We are a start-up selling small aerobatic drones to hobby pilots, and we need our first frames in users' hands this season.
Please design a 3D-printed V-tail quadcopter frame, sold bare; the owner fits the flight equipment.

1. Volume: 25 frames a year. Expect changes after the first flights.
2. Maker: a small print shop with desktop filament printers and a bench drill. Its longest print is 180 mm, and it has no time to clean off supports.
3. Motors: four 1804 outrunners, 17 g and 2.5 N of thrust each. M2 bolts sit 12 to 16 mm apart across the centre; the shaft clip needs a 7 mm hole. Propellers are 127 mm across and turn 15 mm off the mounting face.
4. Propellers must clear every part of the frame by 5 mm and a flat floor by 20 mm.
5. Battery and boards, 90 g together: a two-cell pack 25 mm wide and 15 mm thick on a 20 mm strap, and a 36 mm square board stack on foam tape.
6. A 20 g camera at the nose, on a base 20 mm square, and a flat place for a video transmitter 15 mm wide.
7. The craft must balance with or without the camera. Allow 100 mm of adjustment, made at the field without taking equipment off.
8. Full-throttle lift of at least twice the flying weight, and quick yaw without a servo.
9. Bare frame: 200 g at most, inside 310 x 310 x 110 mm.
10. It must take 5 g landings on its feet undamaged, even on one foot. If it lands on an arm, that arm may break, but nose and tail must stay in line within 3 degrees.
11. A broken arm must come off with one hand tool and be changed within ten minutes.
12. Use: outdoors, dry, 0 to 35 °C.

**Design reasoning**

**What the frame must carry**

The equipment weighs 4 × 17 + 90 + 20 = 178 g. With about 170 g of frame the craft flies at 0.35 kg, so a 5 g landing is 0.35 × 49 = 17 N. Three cases size the parts: 17 N on one foot; 17 N on a front arm's tip, 140 mm out, which twists the spine joint with 2.4 N m; and 2.5 N of thrust at each motor.

**Design decisions**

1. **Tail angle: lift against yaw.** The tail arms rise at 49 degrees. Each tail rotor then gives 66% of its thrust as lift and 75% sideways. Total lift is 2 × 2.5 + 2 × 2.5 × 0.66 = 8.3 N. One tail rotor pushes sideways with 1.9 N, 136 mm behind the balance point, which is 0.26 N m of yaw. At 30 degrees the side push drops to 1.25 N. At 70 degrees lift is 6.7 N, only 1.8 times the weight with a frame at its 200 g limit. Nothing fixes the last few degrees.

2. **Tail motors on the outer faces of the V.** On the inner face, the lower edge of a 127 mm disc would pass 5 mm from the spine's axis, inside the mount. On the outer face it clears the legs by 9 mm and the floor by 25 mm. Thrust then presses the arm towards its seat.

3. **A round carbon spine.** A 12 x 10 mm roll-wrapped tube, 248 mm long, joins nose and tail. A printed beam of that length exceeds the shop's 180 mm. A square tube would key the mounts, but a square hole can't be drilled to size after printing; a round one can, to 12.1 mm. The length is 25 mm in the nose, 21 in the tail, a 51 mm carriage and 151 mm of travel.

4. **Balance by sliding the heavy things.** Battery and boards ride on one middle mount. Adding the camera, 117 mm ahead of the balance point, calls for a shift of 20 × 117 / 118 = 20 mm, counting the mount at about 28 g. Separate strap positions would move the battery in steps and leave the boards behind.
   - A screw point on the tube would bruise the carbon, so the mount is a clamp. A 1.6 mm slit runs from the bore down through a keel, and two M3 screws close it.
   - At 0.12 N m each screw pulls about 200 N. Closing the play takes an estimated 55 N. The remaining 345 N, levered 18.8 to 7.8 about the web over the bore, pinches the tube with 830 N. At a friction of 0.15 on two sides that holds 250 N. A landing asks 4.4 N from the equipment. Creep will lower the 250 N; by how much must be measured before release.
   - The screw heads face sideways, where neither boards nor battery cover them. The strap goes round the whole mount between the screws, under the boards. That leaves these an 8 mm strip of foam tape on each side of it.
   - Two windows, 5.5 x 13 mm, take motor wires past the tube.

5. **End mounts pinned against twist.** The same clamp at nose and tail would hold 250 N × 6 mm = 1.5 N m, short of the 2.4 N m case. Glue would hold, but a broken mount would then cost the spine. So two M3 screws cross the tube in each end mount.
   - Their nuts lie in a printed plug glued inside the tube. They draw the tube onto the bore and don't squeeze it.
   - Friction alone gives 400 × 0.15 × 6 mm = 0.36 N m, against 0.31 from one front rotor.
   - Beyond that, one fitted hole of 3.05 mm takes the load; the other has clearance at 3.2. The fitted screw bears on the carbon with 2,400 / 11 / (3 × 1) = 73 MPa, and on the PLA with 2,400 / 16 = 150 N on 3 × 3 mm, 17 MPa.
   - PLA creeps and lets the preload go, so these four downward-hanging screws get low-strength thread lock of a grade safe on PLA.

6. **Arms as the piece to lose.** Arms made in one with a mount would scrap the mount in a crash. These are flat bars on four screws each. The front pair is split at the middle, since 280 mm won't print in one piece.
   - Front arms are 25 x 4 mm. At the outer screw row, where 19.8 mm of width is left, thrust gives 2.5 × 110 / 53 = 5 MPa. A 17 N tip landing gives 17 × 124.5 / 53 = 40 MPa, against roughly 50 for PLA. At 3 mm thick it would be 71 MPa.
   - Rear arms are 21 x 4 mm and see at most 126 / 42 = 3 MPa from thrust.
   - Motor seats have a 7.5 mm hole and diagonal slots 2.3 mm wide, so one seat takes the whole range of bolt spacings.

7. **Legs printed with the end mounts.** Each leg splays at 45 degrees and is 5 mm thick and 14 mm deep. With 17 N on the outer edge of one front foot, the root sees 17 × 28 / 57 = 8 MPa. The craft stands 2 degrees nose up.

8. **Camera and transmitter.** A shelf 22 mm wide, on a flange, carries the camera. The flange also lies across the tube's end and stops it. The rear mount's top has a flat 17 mm wide for the transmitter.

9. **PLA for every print.** It is stiff and prints without much warping. PETG stands more heat but bends more. At 25 frames a year a mould makes no sense, and printing lets the shape change after the first flights.

**Making**

- End mounts: printed on their outer end faces, from which block and legs both rise. Bores come out round, and strands run along the legs. Bores and cross holes are then drilled.
- Middle mount: printed on its back end; bore drilled with a shim in the slit.
- Arms: printed flat and solid, with strands from root to motor.
- Camera mount: printed solid, shelf on the bed.
- Plugs: printed solid, on end.
- Spine: bought tube, its four cross holes drilled in one line at one setting. That line sets the tail square to the front arms.
- Bought: 16 servo screws, 2 pan-head screws, 6 M3 x 20 cap screws, 6 M3 nuts.

**Assembly and service**

1. Lay two nuts in each plug; glue the plugs into the tube in line with its holes.
2. Screw front arms and camera mount to the front mount, and rear arms to the rear mount.
3. Put nuts and screws in the middle mount and slide it onto the spine.
4. Slide on the nose up to its flange and fit its two lock screws with thread lock; then the tail, up to its shoulder.
5. Check on a flat plate that all four feet touch.
6. The owner fits the equipment, ties wires to the front arms, frees the clamp by a turn of each screw, balances the craft and locks it.

**Check against the brief**

- Volume, print length, no supports: met; longest print 140 mm. First frames this season: not shown; the shop must still give its print time.
- Motor fit: met; the hole is 7.5 mm for 7, and the slots take bolts 12 to 16 mm apart.
- Propeller clearance: met; 9 mm to the legs, 25 mm to the floor.
- Battery and boards: met. The 36 mm board overhangs the 34.5 mm top by 0.75 mm a side.
- Camera and transmitter seats: met; 22 x 27 mm for a 20 mm base, and 17 mm for 15.
- Balance: 151 mm of travel, met. The carriage should sit about 90 to 110 mm from the nose; to be confirmed by weighing.
- Lift: 8.3 N against 3.4 N, 2.4 times; met. Yaw needs no servo; its quickness is to be tested in flight.
- Mass: estimated at 155 g, or 177 g if the mounts print nearly solid; met either way.
- Size: 280 x 280 x 96 mm; met.
- 5 g on one foot: met, with 8 MPa in the leg. The 17 × 36 mm = 0.61 N m of twist beats the friction in the spine joint, which may turn within its play until the fitted screw bears on the carbon with 19 MPa.
- Nose to tail within 3 degrees: to be tested. Play c turns a joint by c/12 + c/20: 0.4 degrees at nominal sizes, 1.3 with the thinnest M3 screw. Two joints make 2.7 at worst, before drilling error. The 0.3 left allows each fitted hole only 0.02 mm of oversize, so the holes must be reamed or the screws picked by diameter.
- Arm change: four screws and one 2 mm key take the bare arm off its mount, met. Once fitted out, the arms miss this: moving a motor over and cutting a front arm's cable ties need other tools. The ties must become ones that open by hand, and the buyer must say whether the motor may take a second key. The ten minutes are to be tested.
- 0 to 35 °C: met for the air alone. PLA softens near 55 °C, so the seats under warm motors are to be tested on a hot day in full sun; if they soften, the arms need another plastic. The frame must not stay in a hot car.
- Accepted weak spots: a front arm has little margin in a tip landing, and may break at its screw holes, whose notch effect the 40 MPa leaves out; at full thrust it bends by 2.5 × 110³ / (3 × 3,300 × 133) = 2.5 mm.

design.py (build123d, millimetres) builds the pieces and their assembly, and ends with product, the parts list, where each made piece names the folder of its shop programs.

FILE: design.py
"""Quadcopter frame: three printed mounts on a carbon spine, two level arms, two tail arms and a camera shelf.

This is the bare airframe. Motors, propellers, boards and battery are the owner's; seats, slots and wire ways are sized for them.
x runs along the front arms, y along the spine from nose to tail, z up. Millimetres and degrees.
"""
from math import atan, cos, degrees, radians, sin, tan

from build123d import *


# Spine: roll-wrapped carbon tube 12 x 10, its outside within 0.05
TUBE_D = 12
TUBE_BORE = 10
TUBE_L = 248
TUBE_CHAMFER = 0.3
BORE = TUBE_D + 0.1  # drilled in all three mounts; the lock screws take up the play
BORE_LEAD_IN = 0.5
HOLE_LEAD_IN = 0.3  # at the holes for screws

# Arms
ARM_T = 4
ARM_TIP = 14.5  # beyond the motor's axis
ROOT_CHAMFER = 0.4
SCREW_ROWS = 14
FRONT_ARM_W = 25
FRONT_ROOT = 0.15  # play from the middle of the mount
FRONT_MOTOR = 125.5  # from the spine
FRONT_SCREWS = (7, 15.5)  # from the spine
TIE_STATIONS = (40, 92)  # from the spine
TIE_ROWS = 11.5
TIE_SLOT = (5, 2)  # for 2.5 mm cable ties
TIE_SLOT_R = 0.6
REAR_ARM_W = 21
REAR_ROOT = 0.3  # play from the ledge, so that the holes always meet their pilots
REAR_MOTOR = 66.5  # up the V, from the ledge
REAR_SCREWS = (4, 12)  # up the V, from the ledge

# Motor seat: 1804 outrunner, M2 bolts 12 to 16 apart
SHAFT_HOLE = 7.5
BOLT_SPAN = 16
BOLT_SLOT = 2.3  # still passes an M2 bolt when it prints narrow
BOLT_ANGLE = 45
SEAT_BLEND = 2  # where the slots run into the hole

# Both end mounts; heights count from the spine's axis
BELLY = 12.5  # underside of the block
LEG_DEPTH = 14  # along the spine
LEG_ANGLE = 45
FOOT_W = 7
FOOT_H = 7.5
KNEE_R = 3
NECK_R = 4
NECK_TOP = 8  # inside the block

# Front mount
FRONT_HALF_W = 24
FRONT_TOP = 16
FRONT_FLANK = 9.5  # upright sides under the arms
FRONT_FLANK_R = 8
FRONT_NECK = 10  # half width
FRONT_CROTCH = 21
FRONT_STANCE = 36  # to the outside of a foot
FRONT_DROP = 51  # to the soles

# Rear mount
V_ANGLE = 49  # tail arms, from level
V_SEAT = 14  # from the spine's axis to an arm's seat
V_LEDGE = 1.5  # up the V, where the arm's rebate begins
V_SEAT_L = 16
REAR_TOP = 12.5  # flat seat for a video transmitter
SHOULDER_R = 10
REAR_NECK = 7  # half width
REAR_CROTCH = 17  # ties the legs together round the lock screws' heads
REAR_STANCE = 32.5
REAR_DROP = 43
END_WALL = 1.5  # behind the arms; it stops the spine
END_HOLE = 9  # lets the drill's point through
BORE_RELIEF = (12.5, 1.2)  # across, long: where the drill runs out

# Middle mount: flat on top for the boards
MIDDLE_W = 34.5
MIDDLE_H = 19
MIDDLE_L = 51
MIDDLE_R = 0.6
MIDDLE_AT = 80  # its centre, from the nose
WIRE_WAY = (5.5, 13)
WIRE_WAY_AT = 10  # from the spine's axis to its inner wall
WIRE_WAY_R = 1

# Camera mount
FLANGE_W = 30.5
FLANGE_H = 9
FLANGE_T = 3
FLANGE_TOP = 3  # over the spine's axis
FLANGE_R = 2.5
FLANGE_CHAMFER = 4
SHELF_W = 22
SHELF_L = 30  # from the nose
SHELF_T = 3.3  # in the middle
SHELF_EDGE = 1.5
SHELF_R = 2.5
CAMERA_SCREW_PITCH = 24.5  # level with the spine's axis

# Arms: servo screw No. 2 x 7/16 in, self-tapping, socket head with a washer face
SERVO_D = 2.2
SERVO_L = 11
SERVO_PITCH = 0.8
SERVO_WASHER = (5.8, 0.5)  # across, high
SERVO_HEAD = (4.4, 2.5)
SERVO_CROWN = 2.8
SERVO_KEY = 2
SERVO_HOLE = 2.6
SERVO_PILOT = 1.75  # drilled
PRINTED_PILOT = 1.9  # in the rear mount; it prints 0.1 to 0.2 smaller

# Camera mount: pan-head self-tapping screw
PAN_D = 2
PAN_L = 10
PAN_HEAD = (3.8, 1.66)
PAN_HOLE = 2.4
PAN_PILOT = 1.6
PILOT_DEPTH = 8  # for both kinds

# Lock screws of all three mounts: ISO 4762 M3. Tightened to 0.12 N m, each draws 200 N
LOCK_D = 3
LOCK_L = 20
LOCK_PITCH = 0.5
LOCK_HEAD = (5.5, 3)  # across, high
LOCK_KEY = 2.5
HEAD_WAY = 6  # for the head and its key
LOCK_HOLE = 3.4
TIP_ROOM = 0.5  # in a blind hole
NUT = (5.5, 2.4)  # ISO 4032 M3: across flats, high
NUT_PLAY = 0.3

# End mounts: two lock screws each go from below right across the spine, and pin the mount square to it.
# Their nuts lie in a plug in the tube's end, so they draw the tube onto the bore without squeezing it.
# These four lock screws hang head down: each goes in with low-strength thread lock, of a grade that is safe on PLA
# A 5 g landing on an arm's tip, 2.4 N m, bears on the carbon with 73 MPa and on the PLA with 17, tight or slack
CROSS_STATIONS = (7, 14.5)  # from either end of the spine
CROSS_HOLES = (3.2, 3.05)
CROSS_SEAT = 10.5  # from the spine's axis to the heads
PLUG_D = TUBE_BORE - 0.2  # room for epoxy
PLUG_L = FRONT_ARM_W + TUBE_D  # backs the tube's wall where it leaves a mount
PLUG_FLAT = 2.5  # over the spine's axis

# Middle mount: slit from the bore down through a keel, which is the battery's seat. Two lock screws and nuts pinch it onto the tube.
# At a friction of 0.15 the clamp holds 250 N and 1.5 N m, and presses on the tube with 1.4 MPa; a landing asks 4.4 N
KEEL_W = 25  # as wide as a two-cell pack
KEEL_H = 5
KEEL_SETBACK = 4  # from the front face
SLIT = 1.6  # stays open with the widest bore on the thinnest tube
CLAMP_PITCH = 30  # a 20 mm battery strap lies between the screws
CLAMP_DROP = 11  # under the spine's axis
CLAMP_NUT_AT = 4  # from the middle of the slit to the face that a nut bears on

THRUST = 2.5  # N a rotor
MIDDLE_KG = 0.09  # battery, boards and receiver
CAMERA_KG = 0.02
LANDING = 5 * 9.81  # N a kg

# Worked out from the sizes above
FRONT_DEPTH = FRONT_ARM_W
REAR_DEPTH = REAR_ARM_W + END_WALL
TAIL_AT = TUBE_L + END_WALL  # the rear mount's back face, from the nose
REAR_CROSS_DEPTH = LOCK_L + TIP_ROOM
TRAVEL = (FRONT_DEPTH + MIDDLE_L / 2 - MIDDLE_AT, TAIL_AT - REAR_DEPTH - MIDDLE_L / 2 - MIDDLE_AT)
NOSE_UP = degrees(atan((FRONT_DROP - REAR_DROP) / (TAIL_AT - LEG_DEPTH)))  # the front legs are the longer pair
STANCE = Pos(0, LEG_DEPTH, 0) * Rot(-NOSE_UP, 0, 0) * Pos(0, -LEG_DEPTH, FRONT_DROP)  # the spine's nose, with the heels on the floor

BASE = (Align.CENTER, Align.CENTER, Align.MIN)
SUNK = (Align.CENTER, Align.CENTER, Align.MAX)
SIDES = (Rot(0, 0, 0), Rot(0, 0, 180))
FORWARD = Rot(90, 0, 0)
DOWNWARD = Rot(180, 0, 0)
SIDEWAYS = Rot(0, 90, 0)


def hole_grid(stations, rows):
    """Two rows of holes along an arm."""
    return [Pos(x, y) for x in stations for y in (-rows / 2, rows / 2)]


# Arm seats and mouths of holes, in the coordinates of their mounts; z points out of a hole
FRONT_SEATS = [Pos(0, FRONT_DEPTH / 2, FRONT_TOP) * side for side in SIDES]
REAR_SEATS = [Pos(0, -END_WALL - REAR_ARM_W / 2, 0) * side * Rot(0, -V_ANGLE, 0) * Pos(V_LEDGE, 0, -V_SEAT) * DOWNWARD for side in SIDES]
FRONT_PILOTS = [seat * hole for seat in FRONT_SEATS for hole in hole_grid(FRONT_SCREWS, SCREW_ROWS)]
REAR_PILOTS = [seat * hole for seat in REAR_SEATS for hole in hole_grid(REAR_SCREWS, SCREW_ROWS)]
CAMERA_PILOTS = [Pos(side * CAMERA_SCREW_PITCH / 2, 0, 0) * FORWARD for side in (-1, 1)]
CROSS_HEADS = [Pos(0, y, -CROSS_SEAT) * DOWNWARD for y in CROSS_STATIONS]  # in the front mount, and from either end of the spine
REAR_CROSS_HEADS = [Pos(0, -END_WALL, 0) * SIDES[1] * head for head in CROSS_HEADS]
CLAMP_HEADS = [Pos(KEEL_W / 2, side * CLAMP_PITCH / 2, -CLAMP_DROP) * SIDEWAYS for side in (-1, 1)]
CLAMP_NUTS = [head * Pos(0, 0, -KEEL_W / 2 - CLAMP_NUT_AT) * DOWNWARD for head in CLAMP_HEADS]
SPINE_ENDS = [SIDES[0], Pos(0, TUBE_L, 0) * SIDES[1]]  # y points into the tube
PLUG_NUTS = [Pos(0, y, 0) for y in CROSS_STATIONS]


def both_sides(right):
    """The corners of an outline that is symmetric about the spine, from those of its right half."""
    return [*right, *[(-x, z) for x, z in reversed(right)]]


def on_v(up, out):
    """The point of the rear mount's outline that lies so far up the V, and so far out from the spine's axis."""
    a = radians(V_ANGLE)
    return up * cos(a) + out * sin(a), up * sin(a) - out * cos(a)


def rims(part, diameter, *stations):
    """The round edges of that diameter at these places along the spine."""
    return [e for e in part.edges().filter_by(GeomType.CIRCLE)
            if abs(e.radius - diameter / 2) < 0.01 and any(abs(e.arc_center.Y - y) < 0.01 for y in stations)]


def legs_outline(stance, drop, crotch, neck):
    """Two splayed legs with upright feet, which meet in a neck under the spine."""
    slope = tan(radians(LEG_ANGLE))
    knee = FOOT_H - drop
    hip = knee + (stance - neck) * slope
    with BuildSketch() as legs:
        Polygon(*both_sides([
            (stance - FOOT_W + (crotch + knee) / slope, -crotch),
            (stance - FOOT_W, knee),
            (stance - FOOT_W, -drop),
            (stance, -drop),
            (stance, knee),
            (neck, hip),
            (neck, -NECK_TOP),
        ]), align=None)
        for height, radius in ((knee, KNEE_R), (-crotch, KNEE_R), (hip, NECK_R)):
            fillet(legs.vertices().filter_by_position(Axis.Y, height - 0.01, height + 0.01), radius)
    return legs.sketch


def arm_outline(root, motor, width):
    """An arm along x, from its root to its round tip, with the motor seat."""
    tip = motor + ARM_TIP
    with BuildSketch() as arm:
        with BuildLine():
            sides = Polyline((tip - width / 2, width / 2), (root, width / 2), (root, -width / 2), (tip - width / 2, -width / 2))
            ThreePointArc(sides @ 1, (tip, 0), sides @ 0)
        make_face()
        chamfer(arm.vertices().group_by(Axis.X)[0], ROOT_CHAMFER)
        with Locations((motor, 0)):
            Circle(SHAFT_HOLE / 2, mode=Mode.SUBTRACT)
            for angle in (BOLT_ANGLE, -BOLT_ANGLE):
                SlotCenterToCenter(BOLT_SPAN, BOLT_SLOT, rotation=angle, mode=Mode.SUBTRACT)
        fillet(arm.vertices().sort_by_distance((motor, 0, 0))[:8], SEAT_BLEND)
    return arm.sketch


def make_front_arm():
    """One of two alike, whose roots face each other over the spine."""
    with BuildPart() as arm:
        extrude(arm_outline(FRONT_ROOT, FRONT_MOTOR, FRONT_ARM_W), ARM_T, dir=(0, 0, 1))
        with Locations(*hole_grid(FRONT_SCREWS, SCREW_ROWS)):
            Hole(SERVO_HOLE / 2)
        with BuildSketch():
            with Locations(*hole_grid(TIE_STATIONS, TIE_ROWS)):
                RectangleRounded(*TIE_SLOT, TIE_SLOT_R)
        extrude(amount=ARM_T, mode=Mode.SUBTRACT)
    return arm.part


def make_rear_arm():
    """One of two alike. Its motor goes on the outer face, where the propeller clears the legs and the other rotor."""
    with BuildPart() as arm:
        extrude(arm_outline(REAR_ROOT, REAR_MOTOR, REAR_ARM_W), ARM_T, dir=(0, 0, 1))
        with Locations(*hole_grid(REAR_SCREWS, SCREW_ROWS)):
            Hole(SERVO_HOLE / 2)
    return arm.part


def make_front_mount():
    """The origin is the spine's axis in the front face."""
    flank = FRONT_TOP - FRONT_FLANK
    belly_half = FRONT_HALF_W - (flank + BELLY) / tan(radians(V_ANGLE))
    with BuildPart() as mount:
        with BuildSketch(Plane.XZ) as block:
            Polygon(*both_sides([(belly_half, -BELLY), (FRONT_HALF_W, flank), (FRONT_HALF_W, FRONT_TOP)]), align=None)
            fillet(block.vertices().group_by(Axis.Y)[1], FRONT_FLANK_R)
        extrude(amount=FRONT_DEPTH, dir=(0, 1, 0))
        extrude(Plane.XZ * legs_outline(FRONT_STANCE, FRONT_DROP, FRONT_CROTCH, FRONT_NECK), LEG_DEPTH, dir=(0, 1, 0))
        # The bore runs through; the camera mount's flange lies across it and stops the spine
        with Locations(FORWARD):
            Hole(BORE / 2)
        chamfer(rims(mount, BORE, FRONT_DEPTH), BORE_LEAD_IN)
        # Pilot holes for the arms and the camera mount
        with Locations(*FRONT_PILOTS):
            CounterSinkHole(SERVO_PILOT / 2, SERVO_PILOT / 2 + HOLE_LEAD_IN, PILOT_DEPTH, 90)
        with Locations(*CAMERA_PILOTS):
            CounterSinkHole(PAN_PILOT / 2, PAN_PILOT / 2 + HOLE_LEAD_IN, PILOT_DEPTH, 90)
        # Holes for the lock screws: the heads are sunk between the legs, and the arms cover the upper mouths
        for head, d in zip(CROSS_HEADS, CROSS_HOLES):
            with Locations(head):
                Cylinder(HEAD_WAY / 2, FRONT_DROP - CROSS_SEAT, align=BASE, mode=Mode.SUBTRACT)
                CounterSinkHole(d / 2, d / 2 + HOLE_LEAD_IN, CROSS_SEAT + FRONT_TOP, 90)
    return mount.part


def make_rear_mount():
    """The origin is the spine's axis in the back face."""
    a = radians(V_ANGLE)
    cheek, shoulder = V_SEAT + ARM_T, V_LEDGE + V_SEAT_L
    with BuildPart() as mount:
        # Each arm lies in a rebate: its root just clear of the ledge, its outer face flush with the cheek
        with BuildSketch(Plane.XZ) as block:
            Polygon(*both_sides([
                on_v((cheek * cos(a) - BELLY) / sin(a), cheek),
                on_v(V_LEDGE, cheek),
                on_v(V_LEDGE, V_SEAT),
                on_v(shoulder, V_SEAT),
                on_v(shoulder, (shoulder * sin(a) - REAR_TOP) / cos(a)),
            ]), align=None)
            fillet(block.vertices().group_by(Axis.Y)[-1], SHOULDER_R)
        extrude(amount=REAR_DEPTH, dir=(0, -1, 0))
        extrude(Plane.XZ * legs_outline(REAR_STANCE, REAR_DROP, REAR_CROTCH, REAR_NECK), LEG_DEPTH, dir=(0, -1, 0))
        # The bore ends at a shoulder for the spine
        with Locations(Pos(0, -REAR_DEPTH, 0) * FORWARD):
            CounterSinkHole(BORE / 2, BORE / 2 + BORE_LEAD_IN, REAR_DEPTH - END_WALL, 90)
        with Locations(Pos(0, -END_WALL, 0) * FORWARD):
            Cylinder(BORE_RELIEF[0] / 2, BORE_RELIEF[1], align=BASE, mode=Mode.SUBTRACT)
            Hole(END_HOLE / 2, END_WALL)
        # Pilot holes for the arms
        with Locations(*REAR_PILOTS):
            CounterSinkHole(PRINTED_PILOT / 2, PRINTED_PILOT / 2 + HOLE_LEAD_IN, PILOT_DEPTH, 90)
        # Holes for the lock screws: the heads are sunk between the legs, and the top stays whole
        for head, d in zip(REAR_CROSS_HEADS, CROSS_HOLES):
            with Locations(head):
                Cylinder(HEAD_WAY / 2, REAR_DROP - CROSS_SEAT, align=BASE, mode=Mode.SUBTRACT)
                CounterSinkHole(d / 2, d / 2 + HOLE_LEAD_IN, REAR_CROSS_DEPTH, 90)
    return mount.part


def make_middle_mount():
    """The origin is its centre, on the spine's axis."""
    with BuildPart() as mount:
        with BuildSketch(Plane.XZ):
            RectangleRounded(MIDDLE_W, MIDDLE_H, MIDDLE_R)
            Circle(BORE / 2, mode=Mode.SUBTRACT)
            with GridLocations(2 * WIRE_WAY_AT + WIRE_WAY[0], 0, 2, 1):
                RectangleRounded(*WIRE_WAY, WIRE_WAY_R, mode=Mode.SUBTRACT)
        extrude(amount=MIDDLE_L / 2, both=True)
        chamfer(rims(mount, BORE, -MIDDLE_L / 2, MIDDLE_L / 2), BORE_LEAD_IN)
        # Keel and slit
        with BuildSketch(Plane.XZ.offset(-MIDDLE_L / 2)) as keel:
            with Locations((0, -MIDDLE_H / 2)):
                Rectangle(KEEL_W, KEEL_H, align=(Align.CENTER, Align.MAX))
            fillet(keel.vertices().group_by(Axis.Y)[0], MIDDLE_R)
        extrude(amount=MIDDLE_L - KEEL_SETBACK)
        Box(SLIT, MIDDLE_L, MIDDLE_H / 2 + KEEL_H, align=SUNK, mode=Mode.SUBTRACT)
        # The screws come from the +x side, where neither battery nor boards cover them
        with Locations(*CLAMP_HEADS):
            Cylinder(HEAD_WAY / 2, (MIDDLE_W - KEEL_W) / 2, align=BASE, mode=Mode.SUBTRACT)
            Hole(LOCK_HOLE / 2, LOCK_L + SLIT + TIP_ROOM)
        # Each nut drops into a slot from below, whose pointed end holds it on the screw's axis
        with BuildSketch(*CLAMP_NUTS):
            RegularPolygon((NUT[0] + NUT_PLAY) / 2, 6, major_radius=False)
            Rectangle(KEEL_H, NUT[0] + NUT_PLAY, align=(Align.MIN, Align.CENTER))
        extrude(amount=NUT[1] + NUT_PLAY, mode=Mode.SUBTRACT)
    return mount.part


def make_camera_mount():
    """The origin is the spine's axis in the flange's back face."""
    underside = FLANGE_TOP - FLANGE_H
    with BuildPart() as mount:
        with BuildSketch(Plane.XY.offset(underside)) as shelf:
            Rectangle(SHELF_W, SHELF_L, align=(Align.CENTER, Align.MAX))
            fillet(shelf.vertices().group_by(Axis.Y)[0], SHELF_R)
        extrude(amount=SHELF_T)
        # The underside is bevelled to a thin edge on the three free sides
        chamfer(mount.faces().sort_by(Axis.Z)[0].edges().sort_by(Axis.Y)[:-1], SHELF_T - SHELF_EDGE)
        with BuildSketch(Plane.XZ) as flange:
            with Locations((0, underside + FLANGE_H / 2)):
                Rectangle(FLANGE_W, FLANGE_H)
            chamfer(flange.vertices().group_by(Axis.Y)[0], FLANGE_CHAMFER)
            fillet(flange.vertices().group_by(Axis.Y)[-1], FLANGE_R)
        extrude(amount=FLANGE_T)
        with Locations(*CAMERA_PILOTS):
            Hole(PAN_HOLE / 2, FLANGE_T)
    return mount.part


def make_spine():
    with BuildPart() as tube:
        with BuildSketch(Plane.XZ):
            Circle(TUBE_D / 2)
            Circle(TUBE_BORE / 2, mode=Mode.SUBTRACT)
        extrude(amount=TUBE_L, dir=(0, 1, 0))
        chamfer(rims(tube, TUBE_D, 0, TUBE_L), TUBE_CHAMFER)
        # Four cross holes, drilled in one line at one setting, set the tail square to the front arms
        for head, d in zip(CROSS_HEADS, CROSS_HOLES):
            with Locations(*[end * head for end in SPINE_ENDS]):
                Hole(d / 2, 2 * CROSS_SEAT)
    return tube.part


def make_spine_plug():
    """Glued in flush with the tube's end, which is its origin. Its flat keys it in the gluing jig, in line with the cross holes"""
    with BuildPart() as plug:
        with BuildSketch(Plane.XZ):
            Circle(PLUG_D / 2)
        extrude(amount=PLUG_L, dir=(0, 1, 0))
        chamfer(rims(plug, PLUG_D, PLUG_L), BORE_LEAD_IN)
        split(bisect_by=Plane.XY.offset(PLUG_FLAT), keep=Keep.BOTTOM)
        # The nuts are pulled down onto the floors of their pockets, and the tube keeps them in
        with Locations(*PLUG_NUTS):
            Hole(LOCK_HOLE / 2, PLUG_D)
        with BuildSketch(*PLUG_NUTS):
            RegularPolygon((NUT[0] + NUT_PLAY) / 2, 6, major_radius=False)
        extrude(amount=PLUG_FLAT, mode=Mode.SUBTRACT)
    return plug.part


def tapping_shank(d, length):
    """Half section of a self-tapping screw's shank, with its point."""
    with BuildSketch() as shank:
        Polygon((0, 0), (0, -length), (0.1 * d, -length), (d / 2, 0.8 * d - length), (d / 2, 0), align=None)
    return shank.sketch


def make_servo_screw():
    (washer_d, washer_t), (head_d, head_h) = SERVO_WASHER, SERVO_HEAD
    with BuildPart() as screw:
        with BuildSketch(Plane.XZ):
            with BuildLine():
                rim = Polyline((SERVO_CROWN / 2, head_h), (0, head_h), (0, 0), (washer_d / 2, 0), (washer_d / 2, washer_t), (head_d / 2, washer_t))
                TangentArc(rim @ 1, rim @ 0, tangent=(0, 1))
            make_face()
        revolve(axis=Axis.Z)
        revolve(Plane.XZ * tapping_shank(SERVO_D, SERVO_L), Axis.Z)
        with BuildSketch(Plane.XY.offset(head_h)):
            RegularPolygon(SERVO_KEY / 2, 6, major_radius=False)
        extrude(amount=-0.6 * head_h, mode=Mode.SUBTRACT)
    return screw.part


def make_pan_screw():
    head_d, head_h = PAN_HEAD
    with BuildPart() as screw:
        Cylinder(head_d / 2, head_h, align=BASE)
        fillet(screw.edges().sort_by(Axis.Z)[-1], head_h / 2)
        revolve(Plane.XZ * tapping_shank(PAN_D, PAN_L), Axis.Z)
        with BuildSketch(Plane.XY.offset(head_h)):
            for angle in (0, 90):
                Rectangle(PAN_D, PAN_D / 4, rotation=angle)
        extrude(amount=-0.6 * head_h, mode=Mode.SUBTRACT)
    return screw.part


def make_lock_screw():
    head_d, head_h = LOCK_HEAD
    with BuildPart() as screw:
        Cylinder(head_d / 2, head_h, align=BASE)
        chamfer(screw.edges().sort_by(Axis.Z)[-1], 0.1 * head_h)
        Cylinder(LOCK_D / 2, LOCK_L, align=SUNK)
        chamfer(screw.edges().sort_by(Axis.Z)[0], 0.7 * LOCK_PITCH)
        with BuildSketch(Plane.XY.offset(head_h)):
            RegularPolygon(LOCK_KEY / 2, 6, major_radius=False)
        extrude(amount=-0.55 * head_h, mode=Mode.SUBTRACT)
    return screw.part


def make_nut():
    flats, height = NUT
    with BuildPart() as nut:
        with BuildSketch():
            RegularPolygon(flats / 2, 6, major_radius=False)
            Circle(LOCK_D / 2, mode=Mode.SUBTRACT)
        extrude(amount=height)
    return nut.part


def at(place):
    return list(place.position)


def way(place, axis=(0, 0, 1)):
    return list((place * Pos(axis)).position - place.position)


def copies(name, first, last):
    return [f"{name}-{n}" for n in range(first, last + 1)]


if __name__ == "__main__":
    front_arm, rear_arm = make_front_arm(), make_rear_arm()
    servo_screw, pan_screw = make_servo_screw(), make_pan_screw()
    plug, lock_screw, nut = make_spine_plug(), make_lock_screw(), make_nut()

    nose, middle, tail = STANCE, STANCE * Pos(0, MIDDLE_AT, 0), STANCE * Pos(0, TAIL_AT, 0)
    clamps = [middle * head for head in CLAMP_HEADS]

    assembly = Compound(children=[
        nose * make_spine(),  # Spine-1
        nose * make_front_mount(),  # Front mount-1
        middle * make_middle_mount(),  # Middle mount-1
        tail * make_rear_mount(),  # Rear mount-1
        nose * make_camera_mount(),  # Camera mount-1
        *[nose * seat * front_arm for seat in FRONT_SEATS],  # Front arm
        *[tail * seat * rear_arm for seat in REAR_SEATS],  # Rear arm
        *[nose * hole * Pos(0, 0, ARM_T) * servo_screw for hole in FRONT_PILOTS],  # Servo screw
        *[tail * hole * Pos(0, 0, ARM_T) * servo_screw for hole in REAR_PILOTS],  # Servo screw
        *[nose * hole * Pos(0, 0, FLANGE_T) * pan_screw for hole in CAMERA_PILOTS],  # Pan screw
        *[nose * end * plug for end in SPINE_ENDS],  # Spine plug
        *[nose * end * head * lock_screw for end in SPINE_ENDS for head in CROSS_HEADS],  # Lock screw
        *[head * lock_screw for head in clamps],  # Lock screw
        *[nose * end * seat * nut for end in SPINE_ENDS for seat in PLUG_NUTS],  # Nut
        *[middle * seat * nut for seat in CLAMP_NUTS],  # Nut
    ])

    aft, fore, up, down = (way(STANCE, axis) for axis in ((0, 1, 0), (0, -1, 0), (0, 0, 1), (0, 0, -1)))
    under_v = [way(tail * seat) for seat in REAR_SEATS]
    front_motors = [nose * seat * Pos(FRONT_MOTOR, 0, ARM_T) for seat in FRONT_SEATS]
    rear_motors = [tail * seat * Pos(REAR_MOTOR, 0, ARM_T) for seat in REAR_SEATS]
    locks = ("fore lock", "aft lock")
    lock_turns = (LOCK_L - KEEL_W / 2 - CLAMP_NUT_AT) / LOCK_PITCH + 1  # until a screw has left its nut
    green = {"material": "PLA", "finish": "#20e640 plastic"}

    product = {
        "name": "Printed V-tail quadcopter frame",
        "yearly": 25,
        "pieces": {
            "Front mount": {"folder": "front_mount", **green},
            "Middle mount": {"folder": "middle_mount", **green},
            "Rear mount": {"folder": "rear_mount", **green},
            "Camera mount": {"folder": "camera_mount", **green},
            "Front arm": {"folder": "front_arm", **green},
            "Rear arm": {"folder": "rear_arm", **green},
            "Spine plug": {"folder": "spine_plug", "material": "PLA", "finish": "#101014 plastic"},
            "Spine": {"bought": f"carbon fibre tube, roll-wrapped, {TUBE_D} x {TUBE_BORE}, cut to {TUBE_L} and cross-drilled",
                      "material": "carbon fibre", "finish": "#101014 plastic", "grams": 13.5},
            "Servo screw": {"bought": "servo screw No. 2 x 7/16 in, self-tapping, socket head with washer face",
                            "material": "steel", "finish": "chrome", "grams": 0.5,
                            "threads": [{"male": True, "d": SERVO_D, "pitch": -SERVO_PITCH, "from": [0, 0, 0], "to": [0, 0, -SERVO_L]}]},
            "Pan screw": {"bought": f"TAPPING {PAN_D}x{PAN_L}"},
            "Lock screw": {"bought": f"ISO4762 M{LOCK_D}x{LOCK_L}"},
            "Nut": {"bought": f"ISO4032 M{LOCK_D}"},
        },
        "bodies": {"frame": ["Spine-1"], "middle mount": ["Middle mount-1", *copies("Nut", 5, 6)],
                   "fore lock screw": ["Lock screw-5"], "aft lock screw": ["Lock screw-6"]},
        "joins": [[name, "Spine-1", "glue"] for name in copies("Spine plug", 1, 2)],
        # Unlocked, the middle mount slides along the round spine until the craft balances, and turns on it until the boards lie level
        "joints": [
            {"name": "balance", "type": "turn-slide", "on": "frame", "moves": "middle mount", "at": at(middle), "axis": aft,
             "range": {"slide": list(TRAVEL), "turn": [-180, 180]}, "after": dict.fromkeys(locks, 360), "holds_by": ["Middle mount-1", "Spine-1"]},
            *[{"name": lock, "type": "screw", "on": "middle mount", "moves": f"{lock} screw", "at": at(head), "axis": way(head),
               "pitch": LOCK_PITCH, "range": [0, 360 * lock_turns], "comes_out": True} for lock, head in zip(locks, clamps)],
        ],
        "drives": [],  # the frame has none: its joints are set by hand, and the motor seats are empty
        "stops": [
            {"joint": "balance.slide", "at": TRAVEL[0], "between": ["Middle mount-1", "Front mount-1"]},
            {"joint": "balance.slide", "at": TRAVEL[1], "between": ["Middle mount-1", "Rear mount-1"]},
            *[{"joint": lock, "at": 0, "between": [name, "Middle mount-1"]} for lock, name in zip(locks, copies("Lock screw", 5, 6))],
        ],
        "order": [
            {"group": "nose", "steps": [
                {"put": ["Front mount-1"]},
                {"put": ["Front arm-1"], "from": up, "travel": 20},
                {"put": copies("Servo screw", 1, 4), "from": up, "travel": 20},
                {"put": ["Front arm-2"], "from": up, "travel": 20},
                {"put": copies("Servo screw", 5, 8), "from": up, "travel": 20},
                {"put": ["Camera mount-1"], "from": fore, "travel": 20},
                {"put": copies("Pan screw", 1, 2), "from": fore, "travel": 40},
            ]},
            {"group": "tail", "steps": [
                {"put": ["Rear mount-1"]},
                {"put": ["Rear arm-1"], "from": under_v[0], "travel": 15},
                {"put": copies("Servo screw", 9, 12), "from": under_v[0], "travel": 15},
                {"put": ["Rear arm-2"], "from": under_v[1], "travel": 15},
                {"put": copies("Servo screw", 13, 16), "from": under_v[1], "travel": 15},
            ]},
            {"group": "carrier", "steps": [
                {"put": ["Middle mount-1"]},
                {"put": copies("Nut", 5, 6), "from": down, "travel": 15},
                {"put": copies("Lock screw", 5, 6), "from": way(clamps[0]), "travel": 30},
            ]},
            {"group": "nose plug", "steps": [{"put": ["Spine plug-1"]}, {"put": copies("Nut", 1, 2), "from": up, "travel": 15}]},
            {"group": "tail plug", "steps": [{"put": ["Spine plug-2"]}, {"put": copies("Nut", 3, 4), "from": up, "travel": 15}]},
            {"put": ["Spine-1"]},
            {"put": ["@nose plug"], "from": fore, "travel": 2 * PLUG_L},
            {"put": ["@tail plug"], "from": aft, "travel": 2 * PLUG_L},
            {"put": ["@carrier"], "from": fore, "travel": MIDDLE_AT + MIDDLE_L},
            {"put": ["@nose"], "from": fore, "travel": 2 * FRONT_DEPTH},
            {"put": copies("Lock screw", 1, 2), "from": down, "travel": 40},  # with thread lock
            {"put": ["@tail"], "from": aft, "travel": 2 * REAR_DEPTH},
            {"put": copies("Lock screw", 3, 4), "from": down, "travel": 40},  # with thread lock
        ],
        "show": [
            {"move": dict.fromkeys(locks, 360), "seconds": 0.6},
            {"move": {"balance.slide": TRAVEL[1]}, "seconds": 1.5},
            {"move": {"balance.slide": TRAVEL[0]}, "seconds": 1.7},
            {"move": {"balance.slide": 0, "balance.turn": 20}, "seconds": 0.9},
            {"move": {"balance.turn": 0}, "seconds": 0.7},
            {"move": dict.fromkeys(locks, 0), "seconds": 0.6},
        ],
        "tools": [
            {"on": "Middle mount-1", "at": at(middle * Pos(0, 0, -MIDDLE_H / 2 - KEEL_H)), "payload_kg": MIDDLE_KG},
            {"on": "Camera mount-1", "at": at(nose * Pos(0, -SHELF_L / 2, 0)), "payload_kg": CAMERA_KG},
        ],
        "carries": [
            {"on": ["Middle mount-1"], "newtons": MIDDLE_KG * LANDING},
            {"on": ["Camera mount-1"], "newtons": CAMERA_KG * LANDING},
        ],
        "spec": {
            "grams": 155,
            "loads": [
                *[{"on": name, "newtons": THRUST, "way": up, "at": at(motor)}
                  for name, motor in zip(copies("Front arm", 1, 2), front_motors)],
                *[{"on": name, "newtons": THRUST, "way": way(motor, (0, 0, -1)), "at": at(motor)}
                  for name, motor in zip(copies("Rear arm", 1, 2), rear_motors)],
            ],
        },
    }
